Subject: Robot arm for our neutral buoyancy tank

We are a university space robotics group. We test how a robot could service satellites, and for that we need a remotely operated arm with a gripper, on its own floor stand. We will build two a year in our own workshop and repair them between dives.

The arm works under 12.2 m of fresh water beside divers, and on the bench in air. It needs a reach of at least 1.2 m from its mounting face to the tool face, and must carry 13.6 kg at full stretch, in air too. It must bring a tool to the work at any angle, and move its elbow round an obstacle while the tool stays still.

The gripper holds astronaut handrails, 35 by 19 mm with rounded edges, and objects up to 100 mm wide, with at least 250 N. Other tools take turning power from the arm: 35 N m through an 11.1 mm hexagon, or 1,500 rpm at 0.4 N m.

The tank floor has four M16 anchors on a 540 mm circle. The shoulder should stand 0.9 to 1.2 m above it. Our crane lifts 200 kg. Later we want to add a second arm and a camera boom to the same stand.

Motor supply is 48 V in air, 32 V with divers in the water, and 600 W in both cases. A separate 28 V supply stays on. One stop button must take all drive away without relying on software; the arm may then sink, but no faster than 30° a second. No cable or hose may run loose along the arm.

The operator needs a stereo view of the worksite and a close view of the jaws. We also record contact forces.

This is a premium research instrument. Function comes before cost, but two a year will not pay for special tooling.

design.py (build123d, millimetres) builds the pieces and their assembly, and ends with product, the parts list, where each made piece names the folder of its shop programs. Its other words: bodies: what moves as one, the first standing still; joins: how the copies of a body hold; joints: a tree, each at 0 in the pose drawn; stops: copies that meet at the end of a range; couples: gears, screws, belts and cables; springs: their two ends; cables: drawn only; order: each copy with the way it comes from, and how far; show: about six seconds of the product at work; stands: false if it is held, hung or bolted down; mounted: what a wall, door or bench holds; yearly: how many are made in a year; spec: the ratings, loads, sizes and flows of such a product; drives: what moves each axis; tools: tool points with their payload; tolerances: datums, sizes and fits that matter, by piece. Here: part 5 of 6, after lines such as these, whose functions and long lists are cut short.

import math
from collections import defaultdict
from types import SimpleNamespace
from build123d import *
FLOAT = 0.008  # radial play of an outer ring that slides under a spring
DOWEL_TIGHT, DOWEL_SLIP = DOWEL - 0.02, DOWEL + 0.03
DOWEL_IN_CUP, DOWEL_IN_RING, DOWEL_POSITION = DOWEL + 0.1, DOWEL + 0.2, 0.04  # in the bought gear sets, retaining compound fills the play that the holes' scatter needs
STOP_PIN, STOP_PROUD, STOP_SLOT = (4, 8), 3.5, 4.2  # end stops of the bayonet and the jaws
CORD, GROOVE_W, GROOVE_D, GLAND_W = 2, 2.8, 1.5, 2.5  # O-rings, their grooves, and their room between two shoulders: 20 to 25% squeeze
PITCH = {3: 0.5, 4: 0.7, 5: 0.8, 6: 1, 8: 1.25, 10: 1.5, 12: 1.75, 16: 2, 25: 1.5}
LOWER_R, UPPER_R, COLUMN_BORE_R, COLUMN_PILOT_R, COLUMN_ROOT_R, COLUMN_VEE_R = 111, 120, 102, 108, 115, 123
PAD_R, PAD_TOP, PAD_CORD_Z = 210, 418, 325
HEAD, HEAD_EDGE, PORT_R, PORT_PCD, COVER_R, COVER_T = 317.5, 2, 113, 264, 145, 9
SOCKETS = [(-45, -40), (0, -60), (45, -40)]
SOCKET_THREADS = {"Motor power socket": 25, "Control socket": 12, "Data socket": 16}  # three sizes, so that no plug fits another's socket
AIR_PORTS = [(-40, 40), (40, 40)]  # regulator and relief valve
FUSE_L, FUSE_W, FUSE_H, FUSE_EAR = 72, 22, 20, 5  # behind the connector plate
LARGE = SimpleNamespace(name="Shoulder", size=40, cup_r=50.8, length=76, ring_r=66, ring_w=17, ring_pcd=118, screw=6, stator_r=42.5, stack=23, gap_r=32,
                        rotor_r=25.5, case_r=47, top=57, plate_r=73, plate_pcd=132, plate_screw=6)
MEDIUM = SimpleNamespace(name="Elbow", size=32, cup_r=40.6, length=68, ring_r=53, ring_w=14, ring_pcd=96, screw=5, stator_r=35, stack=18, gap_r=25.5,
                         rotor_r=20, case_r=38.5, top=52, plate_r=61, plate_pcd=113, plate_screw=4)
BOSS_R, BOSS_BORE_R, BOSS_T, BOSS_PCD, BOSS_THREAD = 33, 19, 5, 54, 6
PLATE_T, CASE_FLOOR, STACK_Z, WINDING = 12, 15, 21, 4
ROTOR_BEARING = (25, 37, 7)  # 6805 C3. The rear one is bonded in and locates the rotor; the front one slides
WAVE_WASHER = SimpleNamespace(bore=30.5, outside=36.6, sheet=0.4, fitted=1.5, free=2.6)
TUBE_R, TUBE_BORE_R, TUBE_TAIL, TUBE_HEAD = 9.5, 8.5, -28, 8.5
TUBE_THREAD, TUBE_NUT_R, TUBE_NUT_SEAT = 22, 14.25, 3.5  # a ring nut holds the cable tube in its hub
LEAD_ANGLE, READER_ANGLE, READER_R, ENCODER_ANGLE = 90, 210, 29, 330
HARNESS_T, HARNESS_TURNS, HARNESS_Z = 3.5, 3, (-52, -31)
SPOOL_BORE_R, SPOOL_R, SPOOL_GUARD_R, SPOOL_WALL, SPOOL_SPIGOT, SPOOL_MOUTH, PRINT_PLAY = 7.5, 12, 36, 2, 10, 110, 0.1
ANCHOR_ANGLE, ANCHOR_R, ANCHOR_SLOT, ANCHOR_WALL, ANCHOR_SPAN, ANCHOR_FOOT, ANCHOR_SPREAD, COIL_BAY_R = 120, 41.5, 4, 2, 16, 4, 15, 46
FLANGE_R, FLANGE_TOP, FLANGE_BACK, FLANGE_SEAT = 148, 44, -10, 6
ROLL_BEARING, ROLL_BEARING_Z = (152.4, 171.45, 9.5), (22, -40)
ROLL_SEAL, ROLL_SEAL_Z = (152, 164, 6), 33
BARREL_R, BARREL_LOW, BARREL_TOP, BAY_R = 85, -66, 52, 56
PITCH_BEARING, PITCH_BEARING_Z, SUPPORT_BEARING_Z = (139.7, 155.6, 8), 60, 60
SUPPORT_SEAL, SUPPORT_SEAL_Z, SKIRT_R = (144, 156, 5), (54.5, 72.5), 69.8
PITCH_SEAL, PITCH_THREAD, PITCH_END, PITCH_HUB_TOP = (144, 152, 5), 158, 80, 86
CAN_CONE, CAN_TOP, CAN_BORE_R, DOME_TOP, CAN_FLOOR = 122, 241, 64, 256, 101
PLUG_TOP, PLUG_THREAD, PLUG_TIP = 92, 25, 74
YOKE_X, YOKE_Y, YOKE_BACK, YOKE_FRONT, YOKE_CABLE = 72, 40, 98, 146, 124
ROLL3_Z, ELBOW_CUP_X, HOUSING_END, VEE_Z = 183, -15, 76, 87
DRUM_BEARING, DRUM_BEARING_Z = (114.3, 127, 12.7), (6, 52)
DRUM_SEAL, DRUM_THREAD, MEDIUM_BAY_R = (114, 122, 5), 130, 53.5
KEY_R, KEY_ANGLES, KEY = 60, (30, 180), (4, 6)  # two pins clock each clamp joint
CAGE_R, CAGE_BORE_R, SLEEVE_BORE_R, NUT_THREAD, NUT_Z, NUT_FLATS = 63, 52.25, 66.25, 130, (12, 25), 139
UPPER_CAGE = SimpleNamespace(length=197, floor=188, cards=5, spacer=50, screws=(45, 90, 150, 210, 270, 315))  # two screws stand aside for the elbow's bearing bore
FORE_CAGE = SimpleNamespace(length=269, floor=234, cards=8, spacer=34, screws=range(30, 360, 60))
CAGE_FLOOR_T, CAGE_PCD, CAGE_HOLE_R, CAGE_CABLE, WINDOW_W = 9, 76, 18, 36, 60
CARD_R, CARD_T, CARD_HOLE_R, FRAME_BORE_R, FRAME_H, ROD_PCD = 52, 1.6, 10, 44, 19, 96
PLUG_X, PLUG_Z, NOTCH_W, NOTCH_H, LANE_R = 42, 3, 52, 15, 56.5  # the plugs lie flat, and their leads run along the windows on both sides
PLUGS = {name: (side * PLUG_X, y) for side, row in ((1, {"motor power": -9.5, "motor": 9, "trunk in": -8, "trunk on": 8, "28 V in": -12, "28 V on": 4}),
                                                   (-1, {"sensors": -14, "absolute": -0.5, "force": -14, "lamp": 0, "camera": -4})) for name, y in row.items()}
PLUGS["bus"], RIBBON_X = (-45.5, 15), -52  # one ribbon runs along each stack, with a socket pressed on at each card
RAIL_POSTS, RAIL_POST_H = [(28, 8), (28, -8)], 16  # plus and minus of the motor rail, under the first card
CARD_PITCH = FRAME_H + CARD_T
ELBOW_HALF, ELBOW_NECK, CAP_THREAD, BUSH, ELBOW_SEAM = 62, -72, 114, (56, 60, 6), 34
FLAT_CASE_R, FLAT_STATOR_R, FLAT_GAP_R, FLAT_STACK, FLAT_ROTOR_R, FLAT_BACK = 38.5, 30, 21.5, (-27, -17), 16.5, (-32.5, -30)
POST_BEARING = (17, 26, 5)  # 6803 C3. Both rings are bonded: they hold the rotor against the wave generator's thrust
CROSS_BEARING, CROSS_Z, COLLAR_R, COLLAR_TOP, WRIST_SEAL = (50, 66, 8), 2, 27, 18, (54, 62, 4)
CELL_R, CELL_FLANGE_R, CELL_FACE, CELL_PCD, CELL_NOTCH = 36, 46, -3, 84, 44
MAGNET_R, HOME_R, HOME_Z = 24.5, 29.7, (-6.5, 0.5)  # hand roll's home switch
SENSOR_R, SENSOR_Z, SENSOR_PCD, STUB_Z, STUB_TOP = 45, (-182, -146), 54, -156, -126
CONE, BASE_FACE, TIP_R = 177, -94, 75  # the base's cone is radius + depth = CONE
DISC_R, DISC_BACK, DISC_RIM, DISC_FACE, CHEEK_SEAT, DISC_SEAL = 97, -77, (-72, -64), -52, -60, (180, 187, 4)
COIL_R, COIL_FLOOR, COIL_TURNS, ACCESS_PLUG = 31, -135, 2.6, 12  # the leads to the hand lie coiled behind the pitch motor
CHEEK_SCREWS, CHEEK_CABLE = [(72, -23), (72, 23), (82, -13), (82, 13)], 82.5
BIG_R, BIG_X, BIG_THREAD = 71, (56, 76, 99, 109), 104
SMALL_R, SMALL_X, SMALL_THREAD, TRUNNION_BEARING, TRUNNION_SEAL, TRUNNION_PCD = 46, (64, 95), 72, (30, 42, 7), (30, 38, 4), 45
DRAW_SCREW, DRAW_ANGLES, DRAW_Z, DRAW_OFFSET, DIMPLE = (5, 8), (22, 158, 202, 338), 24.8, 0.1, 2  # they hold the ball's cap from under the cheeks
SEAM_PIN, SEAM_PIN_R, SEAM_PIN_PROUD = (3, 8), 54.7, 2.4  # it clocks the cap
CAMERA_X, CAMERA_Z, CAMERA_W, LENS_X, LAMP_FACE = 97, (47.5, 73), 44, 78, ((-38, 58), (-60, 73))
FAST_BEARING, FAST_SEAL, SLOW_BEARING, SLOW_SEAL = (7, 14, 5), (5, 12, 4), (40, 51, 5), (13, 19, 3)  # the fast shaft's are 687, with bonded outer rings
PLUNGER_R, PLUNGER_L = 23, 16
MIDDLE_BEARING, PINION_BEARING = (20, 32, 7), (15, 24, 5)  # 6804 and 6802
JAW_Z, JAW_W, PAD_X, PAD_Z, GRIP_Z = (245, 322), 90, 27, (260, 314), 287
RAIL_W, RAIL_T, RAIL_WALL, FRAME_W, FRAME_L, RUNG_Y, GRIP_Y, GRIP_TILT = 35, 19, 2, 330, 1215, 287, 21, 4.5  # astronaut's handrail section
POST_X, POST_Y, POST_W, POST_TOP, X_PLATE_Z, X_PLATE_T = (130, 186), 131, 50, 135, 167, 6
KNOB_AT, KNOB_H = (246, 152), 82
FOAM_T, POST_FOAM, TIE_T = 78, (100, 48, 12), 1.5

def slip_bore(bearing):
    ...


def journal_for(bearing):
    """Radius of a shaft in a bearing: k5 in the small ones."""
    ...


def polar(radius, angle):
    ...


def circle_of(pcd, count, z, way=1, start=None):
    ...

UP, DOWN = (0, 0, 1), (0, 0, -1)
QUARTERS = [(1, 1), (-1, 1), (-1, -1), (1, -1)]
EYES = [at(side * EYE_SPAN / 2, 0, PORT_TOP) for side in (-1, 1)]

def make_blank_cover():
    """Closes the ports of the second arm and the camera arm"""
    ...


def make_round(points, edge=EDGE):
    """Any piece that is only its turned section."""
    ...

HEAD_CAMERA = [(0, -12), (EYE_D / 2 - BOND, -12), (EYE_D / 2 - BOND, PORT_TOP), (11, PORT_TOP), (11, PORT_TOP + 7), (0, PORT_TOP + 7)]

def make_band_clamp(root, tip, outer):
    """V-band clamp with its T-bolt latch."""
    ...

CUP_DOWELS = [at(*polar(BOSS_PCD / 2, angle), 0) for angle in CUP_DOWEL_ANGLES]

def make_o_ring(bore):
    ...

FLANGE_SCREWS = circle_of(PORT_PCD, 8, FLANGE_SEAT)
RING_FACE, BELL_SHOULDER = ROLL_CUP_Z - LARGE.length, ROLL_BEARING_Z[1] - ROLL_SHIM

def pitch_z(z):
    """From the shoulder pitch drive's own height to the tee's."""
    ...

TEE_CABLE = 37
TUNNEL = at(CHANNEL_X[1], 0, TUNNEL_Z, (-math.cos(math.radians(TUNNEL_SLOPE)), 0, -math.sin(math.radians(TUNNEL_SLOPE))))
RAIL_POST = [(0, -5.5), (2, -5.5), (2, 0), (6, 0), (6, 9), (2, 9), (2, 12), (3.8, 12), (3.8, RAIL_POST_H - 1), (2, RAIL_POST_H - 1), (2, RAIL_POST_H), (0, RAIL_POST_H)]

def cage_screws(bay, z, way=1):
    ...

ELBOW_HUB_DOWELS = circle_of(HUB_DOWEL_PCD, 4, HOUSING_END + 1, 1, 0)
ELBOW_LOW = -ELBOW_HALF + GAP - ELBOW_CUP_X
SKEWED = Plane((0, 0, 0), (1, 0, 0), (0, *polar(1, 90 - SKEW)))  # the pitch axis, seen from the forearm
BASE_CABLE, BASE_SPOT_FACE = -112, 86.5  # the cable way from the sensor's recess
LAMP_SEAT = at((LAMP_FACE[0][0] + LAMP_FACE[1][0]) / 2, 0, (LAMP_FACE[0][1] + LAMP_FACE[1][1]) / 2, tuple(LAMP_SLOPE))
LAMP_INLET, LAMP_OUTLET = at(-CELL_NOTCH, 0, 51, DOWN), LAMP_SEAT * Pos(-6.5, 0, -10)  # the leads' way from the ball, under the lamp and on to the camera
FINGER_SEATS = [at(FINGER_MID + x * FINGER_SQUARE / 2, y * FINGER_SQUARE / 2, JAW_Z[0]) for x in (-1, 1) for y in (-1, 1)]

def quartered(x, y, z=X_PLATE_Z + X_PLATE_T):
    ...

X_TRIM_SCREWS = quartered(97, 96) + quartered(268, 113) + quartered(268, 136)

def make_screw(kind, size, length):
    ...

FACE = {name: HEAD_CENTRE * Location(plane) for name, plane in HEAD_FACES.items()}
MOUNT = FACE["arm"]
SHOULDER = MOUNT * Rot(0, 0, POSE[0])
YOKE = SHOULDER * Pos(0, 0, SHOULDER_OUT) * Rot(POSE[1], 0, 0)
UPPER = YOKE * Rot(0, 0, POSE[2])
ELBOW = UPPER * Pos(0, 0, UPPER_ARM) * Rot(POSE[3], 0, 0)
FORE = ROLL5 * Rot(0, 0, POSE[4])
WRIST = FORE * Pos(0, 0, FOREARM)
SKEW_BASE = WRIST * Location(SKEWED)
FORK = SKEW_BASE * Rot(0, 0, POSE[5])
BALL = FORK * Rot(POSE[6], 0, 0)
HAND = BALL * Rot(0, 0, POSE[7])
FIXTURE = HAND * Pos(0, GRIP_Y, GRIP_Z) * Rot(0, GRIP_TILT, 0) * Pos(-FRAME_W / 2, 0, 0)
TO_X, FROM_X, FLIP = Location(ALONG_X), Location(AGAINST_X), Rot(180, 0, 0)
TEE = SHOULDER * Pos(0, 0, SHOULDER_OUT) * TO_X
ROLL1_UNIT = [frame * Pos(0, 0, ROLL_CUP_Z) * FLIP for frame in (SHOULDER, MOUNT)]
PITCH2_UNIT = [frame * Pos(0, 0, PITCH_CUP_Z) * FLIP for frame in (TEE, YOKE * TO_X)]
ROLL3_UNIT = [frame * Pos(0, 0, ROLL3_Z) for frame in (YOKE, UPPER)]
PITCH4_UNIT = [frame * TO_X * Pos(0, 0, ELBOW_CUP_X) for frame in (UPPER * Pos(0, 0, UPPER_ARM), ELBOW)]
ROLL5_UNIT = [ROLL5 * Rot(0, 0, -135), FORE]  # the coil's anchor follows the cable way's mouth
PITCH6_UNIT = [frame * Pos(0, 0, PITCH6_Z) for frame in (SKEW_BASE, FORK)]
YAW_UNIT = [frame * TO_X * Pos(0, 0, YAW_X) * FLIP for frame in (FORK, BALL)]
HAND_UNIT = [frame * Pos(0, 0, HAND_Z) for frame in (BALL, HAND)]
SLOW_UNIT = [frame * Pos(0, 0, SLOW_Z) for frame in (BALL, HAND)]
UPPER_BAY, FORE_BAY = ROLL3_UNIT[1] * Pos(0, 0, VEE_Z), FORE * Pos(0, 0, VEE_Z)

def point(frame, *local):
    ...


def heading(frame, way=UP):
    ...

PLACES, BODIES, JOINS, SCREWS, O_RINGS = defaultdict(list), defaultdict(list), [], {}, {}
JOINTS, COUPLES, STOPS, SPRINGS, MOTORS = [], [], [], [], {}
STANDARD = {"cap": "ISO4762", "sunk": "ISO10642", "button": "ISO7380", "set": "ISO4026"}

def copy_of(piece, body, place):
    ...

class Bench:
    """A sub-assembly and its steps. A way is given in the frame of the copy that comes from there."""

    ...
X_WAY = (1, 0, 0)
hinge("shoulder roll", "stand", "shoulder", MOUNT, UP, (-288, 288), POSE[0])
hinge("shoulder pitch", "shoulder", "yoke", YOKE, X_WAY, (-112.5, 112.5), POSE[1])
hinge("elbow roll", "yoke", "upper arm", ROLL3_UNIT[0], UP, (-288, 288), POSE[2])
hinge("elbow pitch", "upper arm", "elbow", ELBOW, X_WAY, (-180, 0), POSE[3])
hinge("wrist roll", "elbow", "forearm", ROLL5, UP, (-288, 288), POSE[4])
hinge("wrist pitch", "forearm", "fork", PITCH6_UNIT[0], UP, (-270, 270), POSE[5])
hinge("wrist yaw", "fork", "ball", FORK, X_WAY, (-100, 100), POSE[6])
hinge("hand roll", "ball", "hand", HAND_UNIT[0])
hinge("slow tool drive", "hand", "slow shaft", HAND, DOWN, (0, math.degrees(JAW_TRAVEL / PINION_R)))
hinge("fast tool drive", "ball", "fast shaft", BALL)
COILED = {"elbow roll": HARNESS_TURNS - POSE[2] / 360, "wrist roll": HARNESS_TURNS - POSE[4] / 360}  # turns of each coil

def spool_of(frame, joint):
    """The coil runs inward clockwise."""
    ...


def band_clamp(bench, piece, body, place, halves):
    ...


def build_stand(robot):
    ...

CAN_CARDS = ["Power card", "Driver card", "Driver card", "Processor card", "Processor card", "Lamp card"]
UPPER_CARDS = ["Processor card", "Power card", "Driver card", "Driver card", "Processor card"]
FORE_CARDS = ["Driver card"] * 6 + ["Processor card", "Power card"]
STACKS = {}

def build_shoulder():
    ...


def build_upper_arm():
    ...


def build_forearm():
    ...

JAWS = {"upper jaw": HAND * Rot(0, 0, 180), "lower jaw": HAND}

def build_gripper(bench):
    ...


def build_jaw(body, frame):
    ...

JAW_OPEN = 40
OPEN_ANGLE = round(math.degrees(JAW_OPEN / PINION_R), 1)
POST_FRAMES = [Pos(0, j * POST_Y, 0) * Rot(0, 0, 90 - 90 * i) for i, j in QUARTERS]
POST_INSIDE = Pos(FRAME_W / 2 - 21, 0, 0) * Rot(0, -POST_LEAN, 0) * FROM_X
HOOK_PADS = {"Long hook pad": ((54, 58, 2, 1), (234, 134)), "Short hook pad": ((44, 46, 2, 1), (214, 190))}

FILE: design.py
def build_fixture():
    """The work that the gripper holds. Its floats trim it, so the water carries it out of the open jaws."""
    def part(piece, *places):
        for place in places:
            copy_of(piece, "fixture", FIXTURE * place)

    part("Long rail", *[Rot(0, 0, angle) * Pos(0, FRAME_W / 2, 0) for angle in (-90, 90)])
    part("End rail", *[Rot(0, 0, angle) * Pos(0, FRAME_L / 2, 0) for angle in (0, 180)])
    part("Rung", Pos(0, -RUNG_Y, 0), Pos(0, RUNG_Y, 0))
    part("Post", *POST_FRAMES)
    part("Post spacer", *POST_FRAMES)
    part("Post float", *[frame * POST_INSIDE * Pos(POST_TOP / 2 - 8, 0, 0) for frame in POST_FRAMES])
    part("Cross plate", Location())
    part("Float", Pos(0, 0, X_PLATE_Z - FOAM_T))
    for piece in ("Knob", "Knob band"):
        part(piece, *[place * FLIP for place in quartered(*KNOB_AT, X_PLATE_Z)])
    part("Float tie", Pos(-4, 0, X_PLATE_Z + (X_PLATE_T - FOAM_T) / 2) * Rot(0, 90, 0) * Rot(0, 0, 90))
    part("Post tie", *[Pos(i * (POST_X[1] - 30.5), j * POST_Y, 45) * Rot(0, 0, 90) for i, j in QUARTERS])
    part("Lanyard screw", *X_TRIM_SCREWS)
    for piece, (_, middle) in HOOK_PADS.items():
        part(piece, *quartered(*middle))
    # It floats free once the jaws are open
    JOINTS.append({"name": "fixture", "type": "slide", "on": "lower jaw", "moves": "fixture", "at": point(HAND, 0, 0, GRIP_Z), "axis": heading(HAND, (-1, 0, 0)), "range": [0, 2 * JAW_OPEN],
                   "after": {"slow tool drive": OPEN_ANGLE}, "comes_out": True, "holds_by": "load"})
    return BODIES["fixture"]


ROBOT = Bench("robot")
build_stand(ROBOT)
ROBOT.fit(build_shoulder(), MOUNT)
ROBOT.screws("cap", 10, 20, "stand", MOUNT, FLANGE_SCREWS, 20, True, wet=True)
ROBOT.fit(build_upper_arm(), UPPER)
band_clamp(ROBOT, "Link clamp", "upper arm", UPPER_BAY * Rot(0, 0, -60), ("Roll flange-1", "Upper arm cage-1"))
ROBOT.fit(build_forearm(), FORE, UP, 40)
band_clamp(ROBOT, "Link clamp", "forearm", FORE_BAY * Rot(0, 0, -90), ("Roll flange-2", "Forearm cage-1"))
build_gripper(ROBOT)

for jaw_body, jaw_frame in JAWS.items():
    ROBOT.fit(build_jaw(jaw_body, jaw_frame), jaw_frame, X_WAY, 100)
    ROBOT.screws("cap", 4, 16, jaw_body, jaw_frame, FINGER_SEATS, 10, wet=True)
    if jaw_body == "upper jaw":
        ROBOT.step(build_fixture(), HAND, X_WAY, 40)


# ---------------------------------------------------------------- what each piece is

AL, AL7, STEEL, FREE_STEEL = "aluminium 6061-T6", "aluminium 7075-T6", "stainless steel 304", "stainless steel 303"
ANODISED, GOLD, DARK, BRIGHT = "#cfc9b4 anodised aluminium", "#c9a24a anodised aluminium", "#3a3935 anodised aluminium", "stainless steel"
PIECES = {}


def made(names, material=AL, finish=ANODISED, **more):
    for name in names.split(", "):
        PIECES[name] = {"folder": name.lower().replace(" ", "_"), "material": material, "finish": finish, **more}


def bought(unit, finish, material=STEEL, **grams):
    """grams: the unit's pieces, with _ for the blanks in their names."""
    for name, mass in grams.items():
        PIECES[name.replace("_", " ")] = {"bought": unit, "finish": finish, "material": material, "grams": mass}


def thread(name, male, d, pitch, start, end):
    """start and end are heights on the piece's axis, or points."""
    ends = [[0, 0, v] if not isinstance(v, list) else v for v in (start, end)]
    PIECES[name]["threads"] = PIECES[name].get("threads", []) + [{"male": male, "d": d, "pitch": pitch, "from": ends[0], "to": ends[1]}]


made("Base plate, Lower column, Upper column, Neck ring, Head, Blank cover, Connector plate, Port cover, Camera hood", finish="aluminium")
made("Shoulder flange, Shoulder bell, Shoulder tee, Port plug, Pitch seal ring, Pitch hub, Lower cover, Can seat, Can, Can boss, Can cage, Card frame")
made("Elbow roll housing, Elbow seal ring, Upper arm cage, Forearm cage, Elbow tee, Elbow cap, Wrist roll housing, Drive plate, Idler plate, Duct cover")
made("Wrist base, Wrist disc, Drive cheek, Yaw cover, Idler cheek, Idler cover, Ball shell, Ball cap", AL7)
made("Camera block, Cross cover, Gripper bell, Jaw guide, Finger, Jaw")
made("Shoulder motor cap, Elbow motor cap, Slow drive carrier, Stator ring, Fast motor case, Bearing spacer, Roll spacer, Socket carrier")
# The six M6 of a cup are drawn up to 14 kN each, for 340 N m of friction; its three pins take the rest of the 550
made("Shoulder motor plate, Shoulder motor case, Elbow motor plate, Elbow motor case", AL7)
made("Shoulder spindle, Pitch drum, Output drum, Roll flange, Elbow hub, Bearing cell, Wrist hub, Rotor post", AL7)
made("Pitch ring, Trunnion, Tool coupler", AL7, GOLD)
made("Guide rail, Jaw slide", AL7, DARK)
made("Support ring", AL7, "#7d786e anodised aluminium")
made("Upper arm sleeve, Forearm sleeve, Sleeve nut, Shoulder cable tube, Elbow cable tube", STEEL, BRIGHT)
made("Shoulder rotor shaft, Elbow rotor shaft, Rotor hub, Seal collar, Fast rotor hub, Fast shaft, Bayonet plate", FREE_STEEL, BRIGHT)
made("Slow shaft, Middle ring, Pinion", "stainless steel 420", BRIGHT)  # hardened and tempered: 41 N m gives 180 MPa in the hexagon and 320 in the pinion's teeth
made("Lock bolt", "stainless steel 420", BRIGHT)  # 87 N m is 3.5 kN on it, 91 MPa in shear
made("Lock spring, Bearing shim", STEEL, BRIGHT)
made("Rack", "stainless steel 17-4PH", BRIGHT)  # aged to H900 after cutting, which hardly distorts it: 41 N m with shocks gives 313 MPa in its teeth
made("Tube gear, Encoder wheel, Tube nut", "brass C360", "brass")
made("Jaw pad")
made("Dome", "acrylic", "#e8e6dc plastic")
made("Power card, Driver card, Processor card, Lamp card", "FR4", "green plastic")
made("Pad foam", "foam", "#ddd8c4 foam")
made("Coil spool, Coil anchor", "PA12", "white plastic")

bought("strain wave reducer, long hollow cup set, size 40, 100 to 1, 265 N m, 568 at peak", "steel", Shoulder_wave_generator=420, Shoulder_flexspline=330, Shoulder_circular_spline=700)
bought("strain wave reducer, long hollow cup set, size 32, 100 to 1, 137 N m, 333 at peak", "steel", Elbow_wave_generator=230, Elbow_flexspline=210, Elbow_circular_spline=400)
bought("strain wave reducer, long hollow cup set, size 32, 60 to 1, 90 N m, 216 at peak", "steel", Wrist_roll_wave_generator=230, Wrist_roll_flexspline=210, Wrist_roll_circular_spline=400)
bought("strain wave reducer, short cup set, size 20, 120 to 1, 41 N m, 87 at peak", "steel", Wrist_wave_generator=50, Wrist_flexspline=35, Wrist_circular_spline=100)
bought("frameless brushless motor 85 x 23, 12 poles, 48 V, 2.2 N m at 4.3 A, 7.3 at 14 A peak, with Hall sensors and thermistor", "copper", "copper", Shoulder_stator=520, Shoulder_rotor=190)
bought("frameless brushless motor 70 x 18, 12 poles, 48 V, 1.2 N m, 4 at peak, with Hall sensors and thermistor", "copper", "copper", Elbow_stator=310, Elbow_rotor=100)
bought("frameless brushless motor 60 x 10, 14 poles, 48 V, 0.5 N m, 1.7 at peak, with Hall sensors and thermistor", "copper", "copper", Wrist_stator=120, Wrist_rotor=40)
bought("frameless brushless motor 54 x 14, 12 poles, 48 V, 0.5 N m, 1.4 at peak, with Hall sensors and thermistor", "copper", "copper", Fast_stator=140, Fast_rotor=48)
bought("incremental encoder kit 40 mm with index, 5 V", "black plastic", "PBT-GF30", Motor_encoder_head=4, Motor_encoder_disc=8)
bought("incremental ring encoder kit 42 mm with index, 5 V", "black plastic", "PBT-GF30", Wrist_encoder_head=0.1, Wrist_encoder_disc=2)
bought("absolute shaft encoder 20 mm, 14 bit, 5 V", "steel", Absolute_encoder=16, Absolute_encoder_shaft=1.3)
bought("Hall switch 3.2 x 7, 2 mT, 5 V", "black plastic", "PBT-GF30", Home_switch=0.1)
bought("disc magnet 3 x 1, N42", "steel", Home_magnet=0.06)
# Wrist pitch goes a turn and a half, so its encoder counts turns, with the power off too
bought("multi-turn absolute ring encoder 120 mm with Wiegand counter, 5 V", "black plastic", Pitch_encoder_head=3, Pitch_encoder_ring=11)
bought("absolute ring encoder 42 mm, 5 V", "black plastic", Yaw_encoder_head=2, Yaw_encoder_ring=18)
# The air's 236 N on the wrist base is a sixth of its axial range; the controller takes it off, and works its change with depth out from the pose.
bought("six-axis force and torque sensor 90 mm, 667 N across, 1334 N along, 75.7 N m, fivefold overload", "aluminium", AL7, Force_sensor=480)
bought("colour video camera 30 mm, 28 V 1.5 W", "black plastic", AL, Head_camera=70)
bought("colour video camera 22 mm, sealed, 12 V 1 W", "black plastic", AL, Wrist_camera=12)
bought("white LED lamp 19 mm, sealed, 12 V 1 W", "#f4f6ff plastic", "PC", Wrist_lamp=3)
bought("glass window 36 x 4", "clear", "glass", Camera_pane=10)
bought("wet-mate bulkhead connector M25, 2 contacts of 600 V 60 A, with its face O-ring and plug", "black rubber", Motor_power_socket=150)
bought("wet-mate bulkhead connector M12, 8 contacts of 300 V 5 A, with its face O-ring and plug", "black rubber", Control_socket=45)
bought("wet-mate bulkhead connector M16, 3 coaxial contacts and a screened pair, with its face O-ring and plug", "black rubber", Data_socket=70)
bought("O-ring cord 2, joined to a ring 275 long", "black rubber", "rubber EPDM", Duct_gasket=1)
bought("EPDM rubber strip 90 x 50 x 2", "black rubber", "rubber EPDM", Jaw_facing=11)
bought(f"wave spring washer for a 37 bearing, {WAVE_WASHER.free} free, 60 N at {WAVE_WASHER.fitted}", "steel", "stainless spring steel 301", Wave_washer=1)
bought("friction brake hub 45 mm with flange and hexagon bore, stainless, sealed, set to 25 N m", BRIGHT, Friction_hub_case=330, Friction_hub_sleeve=75)
bought("air regulator M16, 27.5 kPa over ambient, with its face O-ring", "chrome", Air_regulator=220)
bought("relief valve M16, 35 kPa, with its face O-ring", "chrome", Relief_valve=70)
bought("V-band clamp 128 with T-bolt latch", BRIGHT, Link_clamp=190)
bought("V-band clamp 260 with T-bolt latch", BRIGHT, Column_clamp=370)
bought("cone point set screw ISO 4027 M5x8, A4", BRIGHT, "stainless steel 316", Draw_screw=0.9)
bought("spring plunger M8x16 with ball, stainless, 60 N", BRIGHT, Ball_plunger=4.5)
bought("spiral retaining ring for a 128 bore, stainless", BRIGHT, "stainless spring steel 301", Spiral_ring=14)
bought("fuse holder with 30 A 58 V slow MIDI fuse", "black plastic", "PBT-GF30", Fuse_holder=40)
bought("insulated terminal post M4, 60 A", "#b8322a plastic", "PBT-GF30", Rail_post=4)
bought("blind-mate flange plug, 2 x 60 A, 3 x 15 A, 20 signal and 1 coaxial contacts", "black plastic", "PBT-GF30", Link_plug=55)
bought("blind-mate flange socket, floating insert, 2 x 60 A, 3 x 15 A, 20 signal and 1 coaxial contacts", "black plastic", "PBT-GF30", Link_socket=40)
for link_bay in (UPPER_CAGE, FORE_CAGE):
    PIECES[f"Spacer 6x{link_bay.spacer}"] = {"bought": f"round spacer 6 x 3.2 x {link_bay.spacer}", "material": AL, "finish": "aluminium"}
bought("post protector pad, foam in a vinyl cover", "#3f9cc4 fabric", "foam", Column_pad=1400)
bought("plain bush 56 x 60 x 6", "bronze", "phosphor bronze", Elbow_bush=19)
bought("plain bush 13 x 15 x 10", "bronze", "phosphor bronze", Slow_shaft_bush=4)
bought("plain bush 5 x 7 x 8", "white plastic", "PTFE", Fast_shaft_bush=0.3)
for clamp_name in ("Link clamp", "Column clamp", "Spiral ring"):
    PIECES[clamp_name]["flexible"] = True
for part_names, stuff, look in (("Long rail, End rail, Rung, Post, Cross plate", AL, "#b9b6a8 aluminium"), ("Post spacer", AL, DARK), ("Knob", "acetal (POM)", "black plastic"),
                                ("Float, Post float", "foam", "#b7d6da foam"), ("Knob band, Lanyard screw", STEEL, BRIGHT), ("Float tie, Post tie", "PA6", "#ddd5b0 plastic"),
                                ("Long hook pad, Short hook pad", "fabric", "#d9d6cc fabric")):
    PIECES.update({name: {"bought": "handrail task fixture", "material": stuff, "finish": look, "prop": True} for name in part_names.split(", ")})

BALL_BEARINGS = {"6805": ROTOR_BEARING, "6803": POST_BEARING, "6804": MIDDLE_BEARING, "6802": PINION_BEARING, "687": FAST_BEARING}
THIN_BEARINGS = {"Roll bearing": (ROLL_BEARING, "four-point thin section", 290), "Pitch bearing": (PITCH_BEARING, "four-point thin section", 190),
                 "Elbow bearing": (DRUM_BEARING, "paired angular thin section", 200), "Wrist bearing": (CROSS_BEARING, "crossed roller", 80), "Slow bearing": (SLOW_BEARING, "crossed roller", 27),
                 "Bearing 6806": (TRUNNION_BEARING, "radial thin section", 26)}
LIP_SEALS = {"Roll lip seal": ROLL_SEAL, "Pitch lip seal": PITCH_SEAL, "Elbow lip seal": DRUM_SEAL, "Disc lip seal": DISC_SEAL, "Wrist lip seal": WRIST_SEAL, "Trunnion seal": TRUNNION_SEAL,
             "Slow shaft seal": SLOW_SEAL, "Fast shaft seal": FAST_SEAL, "Support seal": SUPPORT_SEAL}
for ring_name in ("outer ring", "inner ring"):
    PIECES.update({f"Bearing {code} {ring_name}": {"bought": f"BEARING {code}"} for code in BALL_BEARINGS})
    for wet_code in ("6804", "6802"):  # the gripper floods: stainless, with contact seals and waterproof grease
        PIECES[f"Bearing {wet_code} {ring_name}"].update(material="stainless steel 420", finish=BRIGHT)
    PIECES.update({f"{name} {ring_name}": {"bought": "{} bearing {:g} x {:g} x {:g}".format(kind, *sizes), "finish": "steel", "material": "stainless steel 420", "grams": mass / 2}
                   for name, (sizes, kind, mass) in THIN_BEARINGS.items()})
PIECES.update({name: {"bought": "rotary lip seal {:g} x {:g} x {:g}, FKM".format(*sizes), "finish": "black rubber", "material": "rubber FKM"} for name, sizes in LIP_SEALS.items()})
# Every screw gets medium thread lock. Those that pass the pressure wall (camera hood, elbow hub, drive plate, cheeks, the ball's draw screws, the disc's plugs) are set in sealant, as are the elbow hub's pins.
PIECES.update({name: {"bought": f"{STANDARD[kind]} M{size}x{length}", **({"material": "stainless steel 316", "finish": BRIGHT} if "Stainless" in name else {"finish": "blackened steel"})}
               for name, (kind, size, length) in SCREWS.items()})
PIECES.update({name: {"bought": f"ORING {bore:g}x{CORD}", "material": "rubber EPDM"} for name, bore in O_RINGS.items()})
PIECES.update({name: {"bought": f"ROD {name.split()[-1]}"} for name in PLACES if name.startswith("Tie rod")})
bought("hardened stainless dowel pin 6 m6 x 12, ISO 8734 C1", BRIGHT, "stainless steel 420", Dowel_pin_6x12=2.6)
bought("hardened stainless dowel pin 6 m6 x 16, ISO 8734 C1", BRIGHT, "stainless steel 420", Dowel_pin_6x16=3.5)
bought("hardened stainless dowel pin 6 m6 x 20, ISO 8734 C1", BRIGHT, "stainless steel 420", Dowel_pin_6x20=4.4)
for pin_name, pin_size in (("Clamp key", KEY), ("Stop pin", STOP_PIN), ("Seam pin", SEAM_PIN)):
    PIECES[pin_name] = {"bought": "ISO2338 {}x{}".format(*pin_size), "material": "stainless steel 316", "finish": BRIGHT}
PIECES["Nut M3"] = {"bought": "ISO4032 M3"}

for unit in (LARGE, MEDIUM):
    thread(f"{unit.name} motor case", False, 2 * unit.stator_r + 3, 1, unit.top, unit.top - 4.5)
    thread(f"{unit.name} motor cap", True, 2 * unit.stator_r + 3, 1, unit.top - 6, unit.top)
    thread(f"{unit.name} cable tube", True, TUBE_THREAD, 1, unit.length + TUBE_HEAD, unit.length + TUBE_NUT_SEAT + 1.2)
thread("Tube nut", False, TUBE_THREAD, 1, TUBE_NUT_SEAT, TUBE_HEAD)
thread("Shoulder tee", False, PITCH_THREAD, 1, BARREL_LOW, BARREL_LOW + 7)
thread("Pitch seal ring", True, PITCH_THREAD, 1, PITCH_END - 7.5, PITCH_END)
thread("Shoulder tee", False, PLUG_THREAD, 1.5, [BARREL_R - 3, 0, 0], [PLUG_TIP + 1, 0, 0])
thread("Port plug", True, PLUG_THREAD, 1.5, PLUG_TIP, BARREL_R - 5.4)
for housing_name in ("Elbow roll housing", "Elbow tee", "Wrist roll housing"):
    thread(housing_name, False, DRUM_THREAD, 1, HOUSING_END, HOUSING_END - 7)
thread("Elbow seal ring", True, DRUM_THREAD, 1, HOUSING_END - 7.5, HOUSING_END)
thread("Elbow tee", False, CAP_THREAD, 1, ELBOW_LOW, ELBOW_LOW + 8)
thread("Elbow cap", True, CAP_THREAD, 1, ELBOW_LOW + 7, ELBOW_LOW)
for cage_name in ("Upper arm cage", "Forearm cage"):
    thread(cage_name, True, NUT_THREAD, 1.5, NUT_Z[0] - 1, NUT_Z[1] - 3)
thread("Sleeve nut", False, NUT_THREAD, 1.5, *NUT_Z)
thread("Drive cheek", False, BIG_THREAD, 1, BIG_X[3], BIG_X[3] - 6)
thread("Yaw cover", True, BIG_THREAD, 1, BIG_X[3] - 6.5, BIG_X[3])
thread("Idler cheek", False, SMALL_THREAD, 1, SMALL_X[1], SMALL_X[1] - 4)
thread("Idler cover", True, SMALL_THREAD, 1, SMALL_X[1] - 4.5, SMALL_X[1])
for rod_seat, top_face, depth in (("Can seat", CAN_FLOOR - 4, -6.5), ("Upper arm cage", UPPER_CAGE.floor, CAGE_FLOOR_T), ("Forearm cage", FORE_CAGE.floor, CAGE_FLOOR_T)):
    for hole in circle_of(ROD_PCD, 4, top_face):
        thread(rod_seat, False, 3, 0.5, point(hole, 0, 0, 0), point(hole, 0, 0, depth))
thread("Absolute encoder", True, 6, 1, 0, -6)
thread("Draw screw", True, DRAW_SCREW[0], 0.8, DRAW_SCREW[1] + 0.4, DRAW_SCREW[0] / 2)
thread("Ball plunger", True, 8, 1.25, 0.8, 0.8 + PLUNGER_L)
thread("Rail post", True, 4, 0.7, 0, RAIL_POST[0][1])
for fitting_name, fitting_size in {**SOCKET_THREADS, "Air regulator": 16, "Relief valve": 16}.items():
    thread(fitting_name, True, fitting_size, PITCH[fitting_size], 0, -12)
for hole in cage_screws(FORE_CAGE, SENSOR_Z[0]):
    thread("Force sensor", False, 6, 1, point(hole, 0, 0, 0), point(hole, 0, 0, 10))

# The seats of the thin section bearings are finished to grade 7
TOLERANCES = {}
for seat_names, seats in (("Shoulder flange", [(slip_bore(ROLL_BEARING), ROLL_BEARING_Z[0])]), ("Shoulder bell", [(slip_bore(ROLL_BEARING), ROLL_BEARING_Z[1])]),
                          ("Shoulder spindle", [(journal_for(ROLL_BEARING), z) for z in ROLL_BEARING_Z]), ("Output drum", [(journal_for(DRUM_BEARING), z) for z in DRUM_BEARING_Z]),
                          ("Shoulder tee", [(slip_bore(PITCH_BEARING), pitch_z(PITCH_BEARING_Z + PITCH_BEARING[2])), (journal_for(PITCH_BEARING), SUPPORT_BEARING_Z)]),
                          ("Support ring", [(slip_bore(PITCH_BEARING), SUPPORT_BEARING_Z)]), ("Pitch drum", [(journal_for(PITCH_BEARING), PITCH_BEARING_Z)]),
                          ("Slow drive carrier", [(slip_bore(SLOW_BEARING), -1.5)]),
                          ("Elbow roll housing, Elbow tee, Wrist roll housing", [(slip_bore(DRUM_BEARING), DRUM_BEARING_Z[1])])):
    for seat_name in seat_names.split(", "):
        TOLERANCES[seat_name] = {"general": "ISO 2768-mK", "features": [{"at": [r, 0, z + 4], "size": "JS7", "ra": 0.8} for r, z in seats]}
TOLERANCES["Wrist base"] = {"general": "ISO 2768-mK", "features": [{"at": point(Location(SKEWED), CELL_FLANGE_R, 0, BASE_FACE - 4), "size": "H7"}]}  # it pilots the pitch module
# The lands that lip seals run on are hard anodised and polished
SEAL_LANDS = {"Shoulder spindle": (ROLL_SEAL, ROLL_SEAL_Z), "Pitch hub": (PITCH_SEAL, PITCH_END - 4.5 - PITCH_SEAL[2]), "Shoulder tee": (SUPPORT_SEAL, SUPPORT_SEAL_Z[0]),
              "Can seat": (SUPPORT_SEAL, SUPPORT_SEAL_Z[1]), "Output drum": (DRUM_SEAL, HOUSING_END - 4.5 - DRUM_SEAL[2]), "Wrist disc": (DISC_SEAL, DISC_BACK),
              "Trunnion": (TRUNNION_SEAL, SMALL_X[0] + 1.5)}


def tolerance(name, radius, z, **limits):
    TOLERANCES.setdefault(name, {"general": "ISO 2768-mK", "features": []})["features"].append({"at": [radius, 0, z], **limits})


for land_name, (land_seal, land_z) in SEAL_LANDS.items():
    tolerance(land_name, land_seal[0] / 2, land_z + land_seal[2] / 2, size="JS7" if land_name == "Trunnion" else "h9", ra=0.4)  # the trunnion's land runs on into its journal
# The faces that clamp shoulder roll's outer rings, and those between which the bell seats
for face_name, face_r, face_z in (("Shoulder flange", 84, ROLL_BEARING_Z[0] + ROLL_BEARING[2]), ("Shoulder flange", PORT_R - 4, FLANGE_BACK), ("Shoulder bell", 84, BELL_SHOULDER),
                                  ("Shoulder bell", PORT_R - 5, FLANGE_BACK), ("Roll spacer", 84, ROLL_BEARING_Z[0])):
    tolerance(face_name, face_r, face_z, place=0.05)
for unit in (LARGE, MEDIUM):
    tolerance(f"{unit.name} motor cap", ROTOR_BEARING[1] / 2 + FLOAT, unit.top - 6, size="JS6", ra=0.8)
# The pins that stand in the bought cups and in the elbow's rigid ring: each piece's holes are reamed in one set-up
for pinned_name, pin_seats in (("Shoulder motor plate", CUP_DOWELS), ("Elbow motor plate", CUP_DOWELS), ("Elbow hub", ELBOW_HUB_DOWELS)):
    TOLERANCES[pinned_name] = {"general": "ISO 2768-mK", "features": [{"at": point(p, 0, 0, -4), "d": DOWEL_TIGHT, "position": DOWEL_POSITION} for p in pin_seats]}

# ---------------------------------------------------------------- cables

CABLES = []
RAIL_CORES = [(3.5, "#b8322a plastic"), (3.5, "black plastic")]  # 10 AWG in PTFE, plus and minus
BRANCH_CORES = [(2.2, finish) for _, finish in RAIL_CORES]  # 14 AWG
THIN_CORES = [(0.8, "#b8322a plastic"), (0.8, "black plastic"), (0.8, "white plastic")]  # 28 AWG: plus, minus and signal
MOTOR = {"Shoulder": (4.5, "#d8621e rubber"), "Elbow": (3.5, "#d8621e rubber"), "Wrist": (2, "#d8621e rubber")}  # three cores of 16, 18 and 24 AWG
CONTROL, DATA, SIGNAL, FINE, COAX = (2.5, "#c4564a rubber"), (2.5, "#5a4a9a rubber"), (2, "grey rubber"), (1.2, "grey rubber"), (1.2, "#b08850 plastic")
RIBBON = (1, "grey plastic")  # eight ways of 28 AWG
# Each lead of the main harness: its shift from the middle of an open way, its place in the round bundle of a tunnel or spool, and its height in a coil
LANES = {name: SimpleNamespace(shift=shift, place=place, level=level) for name, shift, place, level in (
    ("plus", 1.8, (0, 1.8), -49.6), ("minus", -1.8, (0, -1.8), -46.1), ("motor", 0, (-3.2, -3.4), -42.6), ("control", -5, (3.2, 0), -39.6), ("data", 5, (-3.2, 0), -37.1),
    ("sensors", -3, (3.4, -3.6), -34.8), ("absolute", 3, (3, 3.4), -33.2), ("video", 7, (0, 4.4), -31.9))}
COIL_AXES = {"elbow roll": (ROLL3_UNIT, "yoke", "upper arm"), "wrist roll": (ROLL5_UNIT, "elbow", "forearm")}
BAY_BODY = {"can": "shoulder", "upper": "upper arm", "fore": "forearm"}
DOOR = {"can": 9, "upper": CARD_PITCH + 11, "fore": 9}  # the level at which leads turn in from the windows toward a bay's floor


def cable(d, finish, *legs):
    """A leg is a body, a frame and points in that frame."""
    spots = [(body, Vector(point(frame, *p))) for body, frame, *points in legs for p in points]
    ends = [spots[0], *spots, spots[-1]]
    ways = [after - before for (_, before), (_, after) in zip(ends, ends[2:])]
    CABLES.append({"d": d, "finish": finish, "through": [[body, list(p), [round(v, 4) for v in way.normalized()]] for (body, p), way in zip(spots, ways)]})


def back(*legs):
    return [(body, frame, *points[::-1]) for body, frame, *points in legs[::-1]]


def beside(shift, *legs):
    """The same way, shifted along each frame's y."""
    return [(body, frame, *[(x, y + shift, z) for x, y, z in points]) for body, frame, *points in legs]


def bundled(lane, *legs):
    """The same way, at a lead's place in the bundle."""
    return [(body, frame, *[tuple(Vector(p) + Vector(LANES[lane].place)) for p in points]) for body, frame, *points in legs]


def in_bay(bay, *points):
    return (BAY_BODY[bay], STACKS[bay].floor, *points)


def plug_level(card):
    return (card + 1) * CARD_PITCH + PLUG_Z


def in_window(card, plug, level):
    """From a card's plug out into the cage's window, and along it toward this level."""
    (x, y), z = PLUGS[plug], plug_level(card)
    lane, bend = math.copysign(math.sqrt(LANE_R**2 - y**2), x), math.copysign(8, level - z)
    return [(x, y, z), (1.22 * x, y, z), *([(lane, y, z + bend), (lane, y, level - bend)] if abs(level - z) > 22 else [(lane, y, (z + level) / 2)])]


def to_floor(bay, card, plug):
    """From a plug, past the rail posts, to the middle of the bay's floor."""
    i, j = (math.copysign(1, v) for v in PLUGS[plug])
    return in_bay(bay, *in_window(card, plug, DOOR[bay]), (44 * i, 18 * j, DOOR[bay]), (24 * i, 18 * j, DOOR[bay]), (7 * i, 4 * j, DOOR[bay] - 3))


def link_socket(bay, y=0):
    return (BAY_BODY[bay], STACKS[bay].socket, (0, y, -4), (0, y, 8))


def to_socket(bay, card, plug):
    (x, y), level = PLUGS[plug], STACKS[bay].top + 15
    return [in_bay(bay, *in_window(card, plug, level), (1.1 * x, y, level), (x / 3, y / 2, level + 2)), link_socket(bay, y / 3)]


def up_the_middle(bay, y):
    return [in_bay(bay, (0, y, CARD_PITCH + 4), (0, y, STACKS[bay].top)), link_socket(bay, y)]


def from_post(bay, pole):
    x, y = RAIL_POSTS[pole]
    return in_bay(bay, (x - 2, y, 10.5), (11, y / 2, 11))


def jumper(kind, bay, first, second):
    """Joins two plugs, each given with its card, in the cage's window."""
    cable(*kind, in_bay(bay, *in_window(*first, plug_level(second[0]))[:3], *in_window(*second, plug_level(first[0]))[2::-1]))


def through_tube(drive, unit, motor_side, output):
    return [(motor_side, unit[0], (0, 0, TUBE_TAIL - 5), (0, 0, TUBE_TAIL + 10)), (output, unit[1], (0, 0, drive.length - 10), (0, 0, drive.length + 6))]


def through_coil(lane, joint):
    """Through the anchor's slot, clockwise inward to the spool's mouth, and with the cable tube to the link plug. The tube carries no twist."""
    (unit, motor_side, output), level, spool = COIL_AXES[joint], LANES[lane].level, spool_of(COIL_AXES[joint][0][0], joint)
    turns, outer, inner = COILED[joint] - SPOOL_MOUTH / 720, ANCHOR_R - 2.5, SPOOL_R + HARNESS_T / 2
    steps, slack = round(12 * turns), outer - inner - HARNESS_T * turns
    spiral = [(*polar(outer - HARNESS_T * turns * s - slack * s**4, ANCHOR_ANGLE - 360 * turns * s), level) for s in (k / steps for k in range(1, steps + 1))]
    slot = [(*polar(ANCHOR_R, ANCHOR_ANGLE + angle), level) for angle in (ANCHOR_SPAN, 0, -ANCHOR_SPAN / 2)]
    return [(motor_side, unit[0], *slot, *spiral[:steps // 2]), (output, unit[0], *spiral[steps // 2:]), (output, spool, (SPOOL_R - 1, 2, level)),
            *bundled(lane, (output, spool, (0, 0, level + 5), (0, 0, TUBE_TAIL + SPOOL_SPIGOT), (0, 0, MEDIUM.length), (0, 0, HOUSING_END + 17)))]


def to_coil(lane, joint, angle, z):
    """From the mouth of a housing's cable way, at this angle and height."""
    unit, motor_side, _ = COIL_AXES[joint]
    return [(motor_side, unit[0], (*polar(ANCHOR_R + 1, angle - 3), z), (*polar(ANCHOR_R - 1, angle - 22), (z + LANES[lane].level) / 2)), *through_coil(lane, joint)]


def to_stator(drive, x):
    return [(x, BOSS_PCD / 2, -PLATE_T - 8), (x, BOSS_PCD / 2, -PLATE_T), (x, BOSS_PCD / 2, CASE_FLOOR - 3), (x, drive.gap_r + 1.5, STACK_Z - WINDING)]


def to_notch(body, unit, side, inner):
    """Into a wrist module, to its winding or, through the groove in the post, to its encoder."""
    return (body, unit[0], (-42, 0, -20) if side > 0 else (-CELL_NOTCH, 0, -31), *([(-38, 0, -29.6), (-30, 0, -29.9), (-22, 0, -29.4)] if inner else [(-38, 2, -28), (-FLAT_STATOR_R + 2, 2, -28)]))


def through_pitch(level):
    """The leads lie side by side in a spiral, which winds up and unwinds by three quarters of a turn."""
    steps = round(8 * COIL_TURNS)
    spiral = [(*polar(COIL_R - 3.5 - (COIL_R - 12) * k / steps, 120 + 45 * k), COIL_FLOOR + level) for k in range(steps + 1)]
    return [("forearm", SKEW_BASE, (0, 45, -119), (-2, 35, COIL_FLOOR + 7), *spiral[:steps // 2]), ("fork", FORK, *spiral[steps // 2:], (0, 0, -121), (0, 0, -84))]


def in_disc(side):
    return ("fork", FORK, (side * 10, 0, -74), (side * 40, 0, -74), (side * 74, 0, -74), (side * CHEEK_CABLE, 0, -65), (side * CHEEK_CABLE, 0, -50))


CAN_TO_TEE = ("shoulder", TEE, (0, 0, 92))
TEE_TO_NECK = [("shoulder", TEE, (-14, 0, 70), (-40, 0, 46)), ("shoulder", SHOULDER, (TEE_CABLE, 0, 94), (TEE_CABLE, 0, 70))]
HEAD_LOOP = [(*polar(45, 45 * k), -125 - 5 * k) for k in range(17)]  # two loose turns in the head take up shoulder roll
TEE_TO_HEAD = [*TEE_TO_NECK, ("shoulder", SHOULDER, (16, 0, 54)), *through_tube(LARGE, ROLL1_UNIT, "shoulder", "stand"), ("stand", MOUNT, (0, 0, -90), (14, -14, -112), *HEAD_LOOP)]
TUNNEL_WAY = ("yoke", YOKE * FROM_X * Location(Plane(TUNNEL)), (0, 0, 4), (0, 0, -8), (0, 0, -34), (0, 0, -58))
UPPER_TO_TEE = [("upper arm", UPPER_BAY, (-4, 0, 174)), ("upper arm", UPPER_BAY, (-18, 0, 180), (-32, 0, 184), (-CAGE_CABLE, 0, 195), (-CAGE_CABLE, 0, 218))]
UPPER_TO_DUCT = [*UPPER_TO_TEE, ("upper arm", PITCH4_UNIT[0], (-22, 0, -36)), *through_tube(MEDIUM, PITCH4_UNIT, "upper arm", "elbow"),
                 ("elbow", ELBOW, (66, 0, 0), (75, -14, -8.5), (75, -70, -42.5), (66, -83, -50), (36, -104, -50))]
FORE_TO_BASE = [("forearm", WRIST, (0, 0, -186), (0, -1, -165), (0, -8, -150)), ("forearm", SKEW_BASE, (0, 86, BASE_CABLE), (0, 58, BASE_CABLE))]
ROUND_PITCH = ("forearm", SKEW_BASE, *[(*polar(41.5, angle), BASE_CABLE) for angle in (100, 125, 150)])
INTO_BALL = [in_disc(-1), ("fork", FORK, (-CHEEK_CABLE, 0, -30), (-88, 0, -12), (-82, 0, -1)), ("ball", BALL, (-70, 0, 0), (-54, 0, 0))]
UP_THE_BALL = ("ball", BALL, (-CELL_NOTCH, 0, 14), (-CELL_NOTCH, 0, 34), (-CELL_NOTCH, 0, 52))

TO_WRIST_CAMERA = ("ball", BALL, (-47, 0, 56), *[point(LAMP_OUTLET, x, 0, z) for x, z in ((3.5, 3), (0, -1), (-0.3, -9))], (-70, 0, 51.5), (-76, 0, 54), (-LENS_X, 0, CAMERA_Z[1] - 13))
BEHIND_SOCKET = [("stand", FACE["back"], (x, y, -30), (x, y, -3)) for x, y in SOCKETS]


def tee_to_upper(lane):
    shift = LANES[lane].shift
    return [*beside(shift, *through_tube(LARGE, PITCH2_UNIT, "shoulder", "yoke"), ("yoke", YOKE, (-68, 0, 0), (-77, 0, 14))), *bundled(lane, TUNNEL_WAY),
            *beside(shift / 1.4, ("yoke", YOKE, (-84, 0, YOKE_CABLE - 3), (-YOKE_X, 0, YOKE_CABLE), (-54, 0, YOKE_CABLE))), *to_coil(lane, "elbow roll", 180, -57)]


def upper_to_fore(lane, first=0):
    return [*beside(LANES[lane].shift, *UPPER_TO_DUCT[first:]), *to_coil(lane, "wrist roll", 192, -48)]


def to_ball(level, shift):
    return [*beside(shift, *FORE_TO_BASE), *through_pitch(level), *beside(0.7 * shift, *INTO_BALL)]


# The motor rail, from post to post
cable(*RAIL_CORES[0], *back(BEHIND_SOCKET[0]), ("stand", FACE["back"], (-30, -18, -42), (-18, 0, -32), (-18, 0, -FUSE_H)))
for pole, (core, lane, start) in enumerate(zip(RAIL_CORES, ("plus", "minus"), (("stand", FACE["back"], (18, 0, -45), (18, 0, -FUSE_H)), BEHIND_SOCKET[0]))):
    shift = LANES[lane].shift
    cable(*core, from_post("can", pole), *beside(shift, CAN_TO_TEE, *TEE_TO_HEAD), start)
    cable(*core, from_post("can", pole), *beside(shift, CAN_TO_TEE), *tee_to_upper(lane))
    cable(*core, from_post("upper", pole), *upper_to_fore(lane, 1))
    for bay in ("upper", "fore"):
        cable(*core, from_post(bay, pole), *up_the_middle(bay, shift))

# The control rail with the stop line, and the serial trunk. Each comes to a bay's first card and leaves from its last, with a socket for each cable
for kind, lane, name, socket, (can, upper, fore) in ((CONTROL, "control", "28 V", 1, ((0, 0), (1, 1), 7)), (DATA, "data", "trunk", 2, ((3, 4), (4, 0), 6))):
    shift, plug_in, plug_on = LANES[lane].shift, f"{name} in", f"{name} on"
    cable(*kind, to_floor("can", can[0], plug_in), *beside(shift, CAN_TO_TEE, *TEE_TO_HEAD), BEHIND_SOCKET[socket])
    cable(*kind, to_floor("can", can[1], plug_on), *beside(shift, CAN_TO_TEE), *tee_to_upper(lane))
    cable(*kind, *to_socket("upper", upper[0], plug_in))
    cable(*kind, to_floor("upper", upper[1], plug_on), *upper_to_fore(lane))
    cable(*kind, *to_socket("fore", fore, plug_in))
    for bay, (first, last) in (("can", can), ("upper", upper)):
        if first != last:
            jumper(kind, bay, (first, plug_on), (last, plug_in))

# The wrist camera's video has a coaxial line of its own, all the way to the data socket
cable(*COAX, *back(*up_the_middle("fore", 7)), *to_ball(2, 0), UP_THE_BALL, TO_WRIST_CAMERA)
cable(*COAX, *back(*up_the_middle("upper", -7)), *upper_to_fore("video"))
cable(*COAX, *back(*tee_to_upper("video")), *beside(LANES["video"].shift, *TEE_TO_HEAD), BEHIND_SOCKET[2])
for eye in EYES:
    for kind, socket in ((SIGNAL, 1), (DATA, 2)):
        cable(*kind, ("stand", FACE["front"] * eye, (0, 6 * socket - 9, -48), (0, 6 * socket - 9, -80)), BEHIND_SOCKET[socket])

# Axes 1 to 5. The motors of axes 3 and 5 lie on the far side of a clamp joint, so their leads pass its connector and the coil, and rise round the spool's guard
FROM_ANCHOR = {"motor": [(42, 158, -33), (38, 168, -23), (26, 158, -20), (22, 122, -25)], "sensors": [(43, 160, -33), (43, 185, -26)], "absolute": [(42, 160, -32), (45, 190, -29), (43, 225, -28)]}
for bay, card, way, drive, unit, body in (
        ("can", 1, [CAN_TO_TEE, *TEE_TO_NECK, ("shoulder", SHOULDER, (20, 0, 48))], LARGE, ROLL1_UNIT, "shoulder"),
        ("can", 2, [CAN_TO_TEE, ("shoulder", TEE, (-6, 0, 66))], LARGE, PITCH2_UNIT, "shoulder"),
        ("upper", 3, "elbow roll", MEDIUM, ROLL3_UNIT, "yoke"),
        ("upper", 2, [*UPPER_TO_TEE, ("upper arm", PITCH4_UNIT[0], (-34, 0, -28))], MEDIUM, PITCH4_UNIT, "upper arm"),
        ("fore", 5, "wrist roll", MEDIUM, ROLL5_UNIT, "elbow")):
    read_head = (*polar(READER_R + 4, READER_ANGLE), -PLATE_T - 1.5)
    for kind, plug, end in ((MOTOR[drive.name], "motor", to_stator(drive, 0.8)), (SIGNAL, "sensors", [(*polar(40, READER_ANGLE), -20), read_head]),
                            (FINE, "absolute", [(*polar(40, 255), -26), (*polar(40, 280), -19), (*polar(34, 312), -17)])):
        if isinstance(way, str):
            cable(*kind, *to_socket(bay, card, plug))
            cable(*kind, *back(*through_coil(plug, way)), (body, unit[0], *[(*polar(r, angle), z) for r, angle, z in FROM_ANCHOR[plug]], *end))
        else:
            cable(*kind, to_floor(bay, card, plug), *beside(LANES[plug].shift, *way), (body, unit[0], *end))
    cable(*FINE, (body, unit[0], read_head, (*polar(37, 190), -17), (*polar(34, 150), -24), (*polar(29, 115), -25), *to_stator(drive, -2.2)))  # on to the Hall sensors and the thermistor

# The wrist. Its leads are threaded in bare as it is built, and get their plugs in the forearm; the Hall cores of a signal lead branch off at the stator
for card, (plug, kind, inner) in ((card, lead) for card in range(5) for lead in (("motor", MOTOR["Wrist"], False), ("sensors", FINE, True))):
    level, shift = 1 + 2 * card, (card - 3) * 2 + inner
    ways = ([*beside(2 * inner, *FORE_TO_BASE), ROUND_PITCH, to_notch("forearm", PITCH6_UNIT, 1, inner)],
            [*beside(-2 * inner, *FORE_TO_BASE), *through_pitch(level), *beside(2 * inner, in_disc(1)), ("fork", FORK, (86, 0, -44)), to_notch("fork", YAW_UNIT, 1, inner)],
            [*to_ball(level, shift), to_notch("ball", HAND_UNIT, -1, inner)],
            [*to_ball(level, shift), ("ball", BALL, (-44, 0, -7)), to_notch("ball", SLOW_UNIT, 1, inner)],
            [*to_ball(level, shift), ("ball", BALL, (-44, shift, -8), (-43, shift, -32), (-33, shift, -45), (-29, shift, -52), (-23, shift, -50.5))])
    cable(*kind, to_floor("fore", card, plug), *ways[card])
cable(*FINE, to_floor("fore", 0, "absolute"), *beside(-2, *FORE_TO_BASE), ROUND_PITCH, ("forearm", SKEW_BASE, (-41, 7, -110), (-42.5, 0, -102), (-CELL_NOTCH, 0, -94), (-CELL_NOTCH, 0, -86), (-50, 0, -81)))
cable(*FINE, to_floor("fore", 1, "absolute"), *to_ball(4, 3.5)[:-2], ("fork", FORK, (-CHEEK_CABLE, 3.5, -31), (-84, 18, -18), (-84, 26, 0), (-84, 18, 19), (-82, 4, 26)))
for core, shift in zip(THIN_CORES, (-0.8, 0, 0.8)):
    cable(*core, *beside(shift, to_floor("fore", 2, "absolute")), *to_ball(6, -3.5),
          *beside(shift, ("ball", HAND_UNIT[0], (-CELL_NOTCH, -2, -26), (-43, -1, -11), (-38, 0, -7.2), (-HOME_R - 2, 0, -7.2), (-HOME_R, 0, HOME_Z[0]))))
cable(*FINE, to_floor("fore", 7, "camera"), *to_ball(8, 1.3), *beside(1.3, UP_THE_BALL, TO_WRIST_CAMERA))
for core, shift in zip(THIN_CORES, (-0.4, 0.4)):
    cable(*core, *beside(shift, to_floor("fore", 6, "lamp")), *to_ball(10, -1.3), *beside(shift - 1.1, UP_THE_BALL), ("ball", BALL * LAMP_SEAT, (0, shift, -4)))
cable(*SIGNAL, to_floor("fore", 6, "force"), ("forearm", WRIST, (4, 4, -186), (15, 0, -178)))

# In each bay
OVER_LAMP_PLUG = [(-PLUG_X, 0), (-PLUG_X - 7, 4), (-PLUG_X, 8), (-14, 8)]  # the lamp's lead turns back over each plug and passes the card's middle hole
cable(*FINE, in_bay("can", *[(x, 0, plug_level(4) + z) for x, z in OVER_LAMP_PLUG], (-5, 0, plug_level(5) - 3), *[(x, 0, plug_level(5) + z) for x, z in OVER_LAMP_PLUG[::-1]]))
for bay, cards in (("can", CAN_CARDS), ("upper", UPPER_CARDS), ("fore", FORE_CARDS)):
    drivers, levels = [k for k, card in enumerate(cards) if card == "Driver card"], [plug_level(k) for k, card in enumerate(cards) if card != "Lamp card"]
    x, y = PLUGS["bus"]
    cable(*RIBBON, in_bay(bay, (x, y, levels[0]), (RIBBON_X, y, levels[0] + 5), *[(RIBBON_X, y, z) for z in levels[1:-1]], (RIBBON_X, y, levels[-1] - 5), (x, y, levels[-1])))
    for card, (pole, (x, y)) in ((card, post) for card in drivers for post in enumerate(RAIL_POSTS)):
        if bay == "upper":
            cable(*BRANCH_CORES[pole], *beside(y / 6, to_floor(bay, card, "motor power")), in_bay(bay, (5, y / 3, 17)), *back(from_post(bay, pole)))
        else:
            cable(*BRANCH_CORES[pole], *beside(y / 4, in_bay(bay, *in_window(card, "motor power", DOOR[bay]))), in_bay(bay, (45, y, DOOR[bay] + 1), (x + 2, y, 10.5)))

# The umbilical to the control station and the air line hang behind the column
for (x, y), reach, kind, (drop_x, drop_y) in zip(SOCKETS + AIR_PORTS[:1], (42, 42, 42, 48), ((6, "#e08a1e rubber"), (4, "#c4564a rubber"), (6, "#2c2a5a rubber"), (5, "#9db7d6 rubber")),
                                                 ((232, 62), (226, 80), (250, 20), (243, 40))):
    cable(*kind, ("stand", FACE["back"], (x, y, COVER_T + reach), (x, y - 8, COVER_T + reach + 22)),
          ("stand", Location(), (drop_x, drop_y, 850), (drop_x + 14, drop_y - 12, 620), (drop_x, drop_y, 420), (drop_x + 8, drop_y, 200), (drop_x + 50, drop_y + 30, 45), (430, drop_y + 120, 4)))
cable(9, "#a8281e fabric", ("stand", Location(), *[(*polar(PAD_R - 6, 15 * k), PAD_CORD_Z) for k in range(25)]))

# The knobs' lanyards
LANYARD = (2.6, "#d9cfa8 plastic")
cable(*LANYARD, ("fixture", FIXTURE, (-268, -140, 150), (-284, -160, 162), (-282, -200, 184), (-248, -250, 200), (-215, -215, 190), (-192, -130, 181), (-190, -96, 177), (-190, -92, 160)))
cable(*LANYARD, ("fixture", FIXTURE, (246, -126, 135), (238, -95, 158), (231, -97, 186), (226, -200, 215), (215, -262, 232), (196, -245, 195), (192, -228, 165)))
cable(*LANYARD, ("fixture", FIXTURE, (240, 126, 135), (244, 96, 158), (262, 92, 180), (315, 104, 192), (348, 135, 175), (320, 165, 155), (268, 160, 150)))
cable(*LANYARD, ("fixture", FIXTURE, (-235, 130, 156), (-205, 92, 168), (-170, 20, 172), (-152, -22, 170), (-172, 10, 171), (-208, 96, 164)))

if __name__ == "__main__":
    stainless_cap_screw_m8x25 = make_screw("cap", 8, 25)
    column_clamp = make_band_clamp(COLUMN_ROOT_R, COLUMN_VEE_R, COLUMN_VEE_R + 3)
    stainless_countersunk_screw_m6x16 = make_screw("sunk", 6, 16)
    blank_cover = make_blank_cover()
    o_ring_223x2 = make_o_ring(223)
    stainless_countersunk_screw_m10x25 = make_screw("sunk", 10, 25)
    stainless_cap_screw_m6x25 = make_screw("cap", 6, 25)
    head_camera = make_round(HEAD_CAMERA)
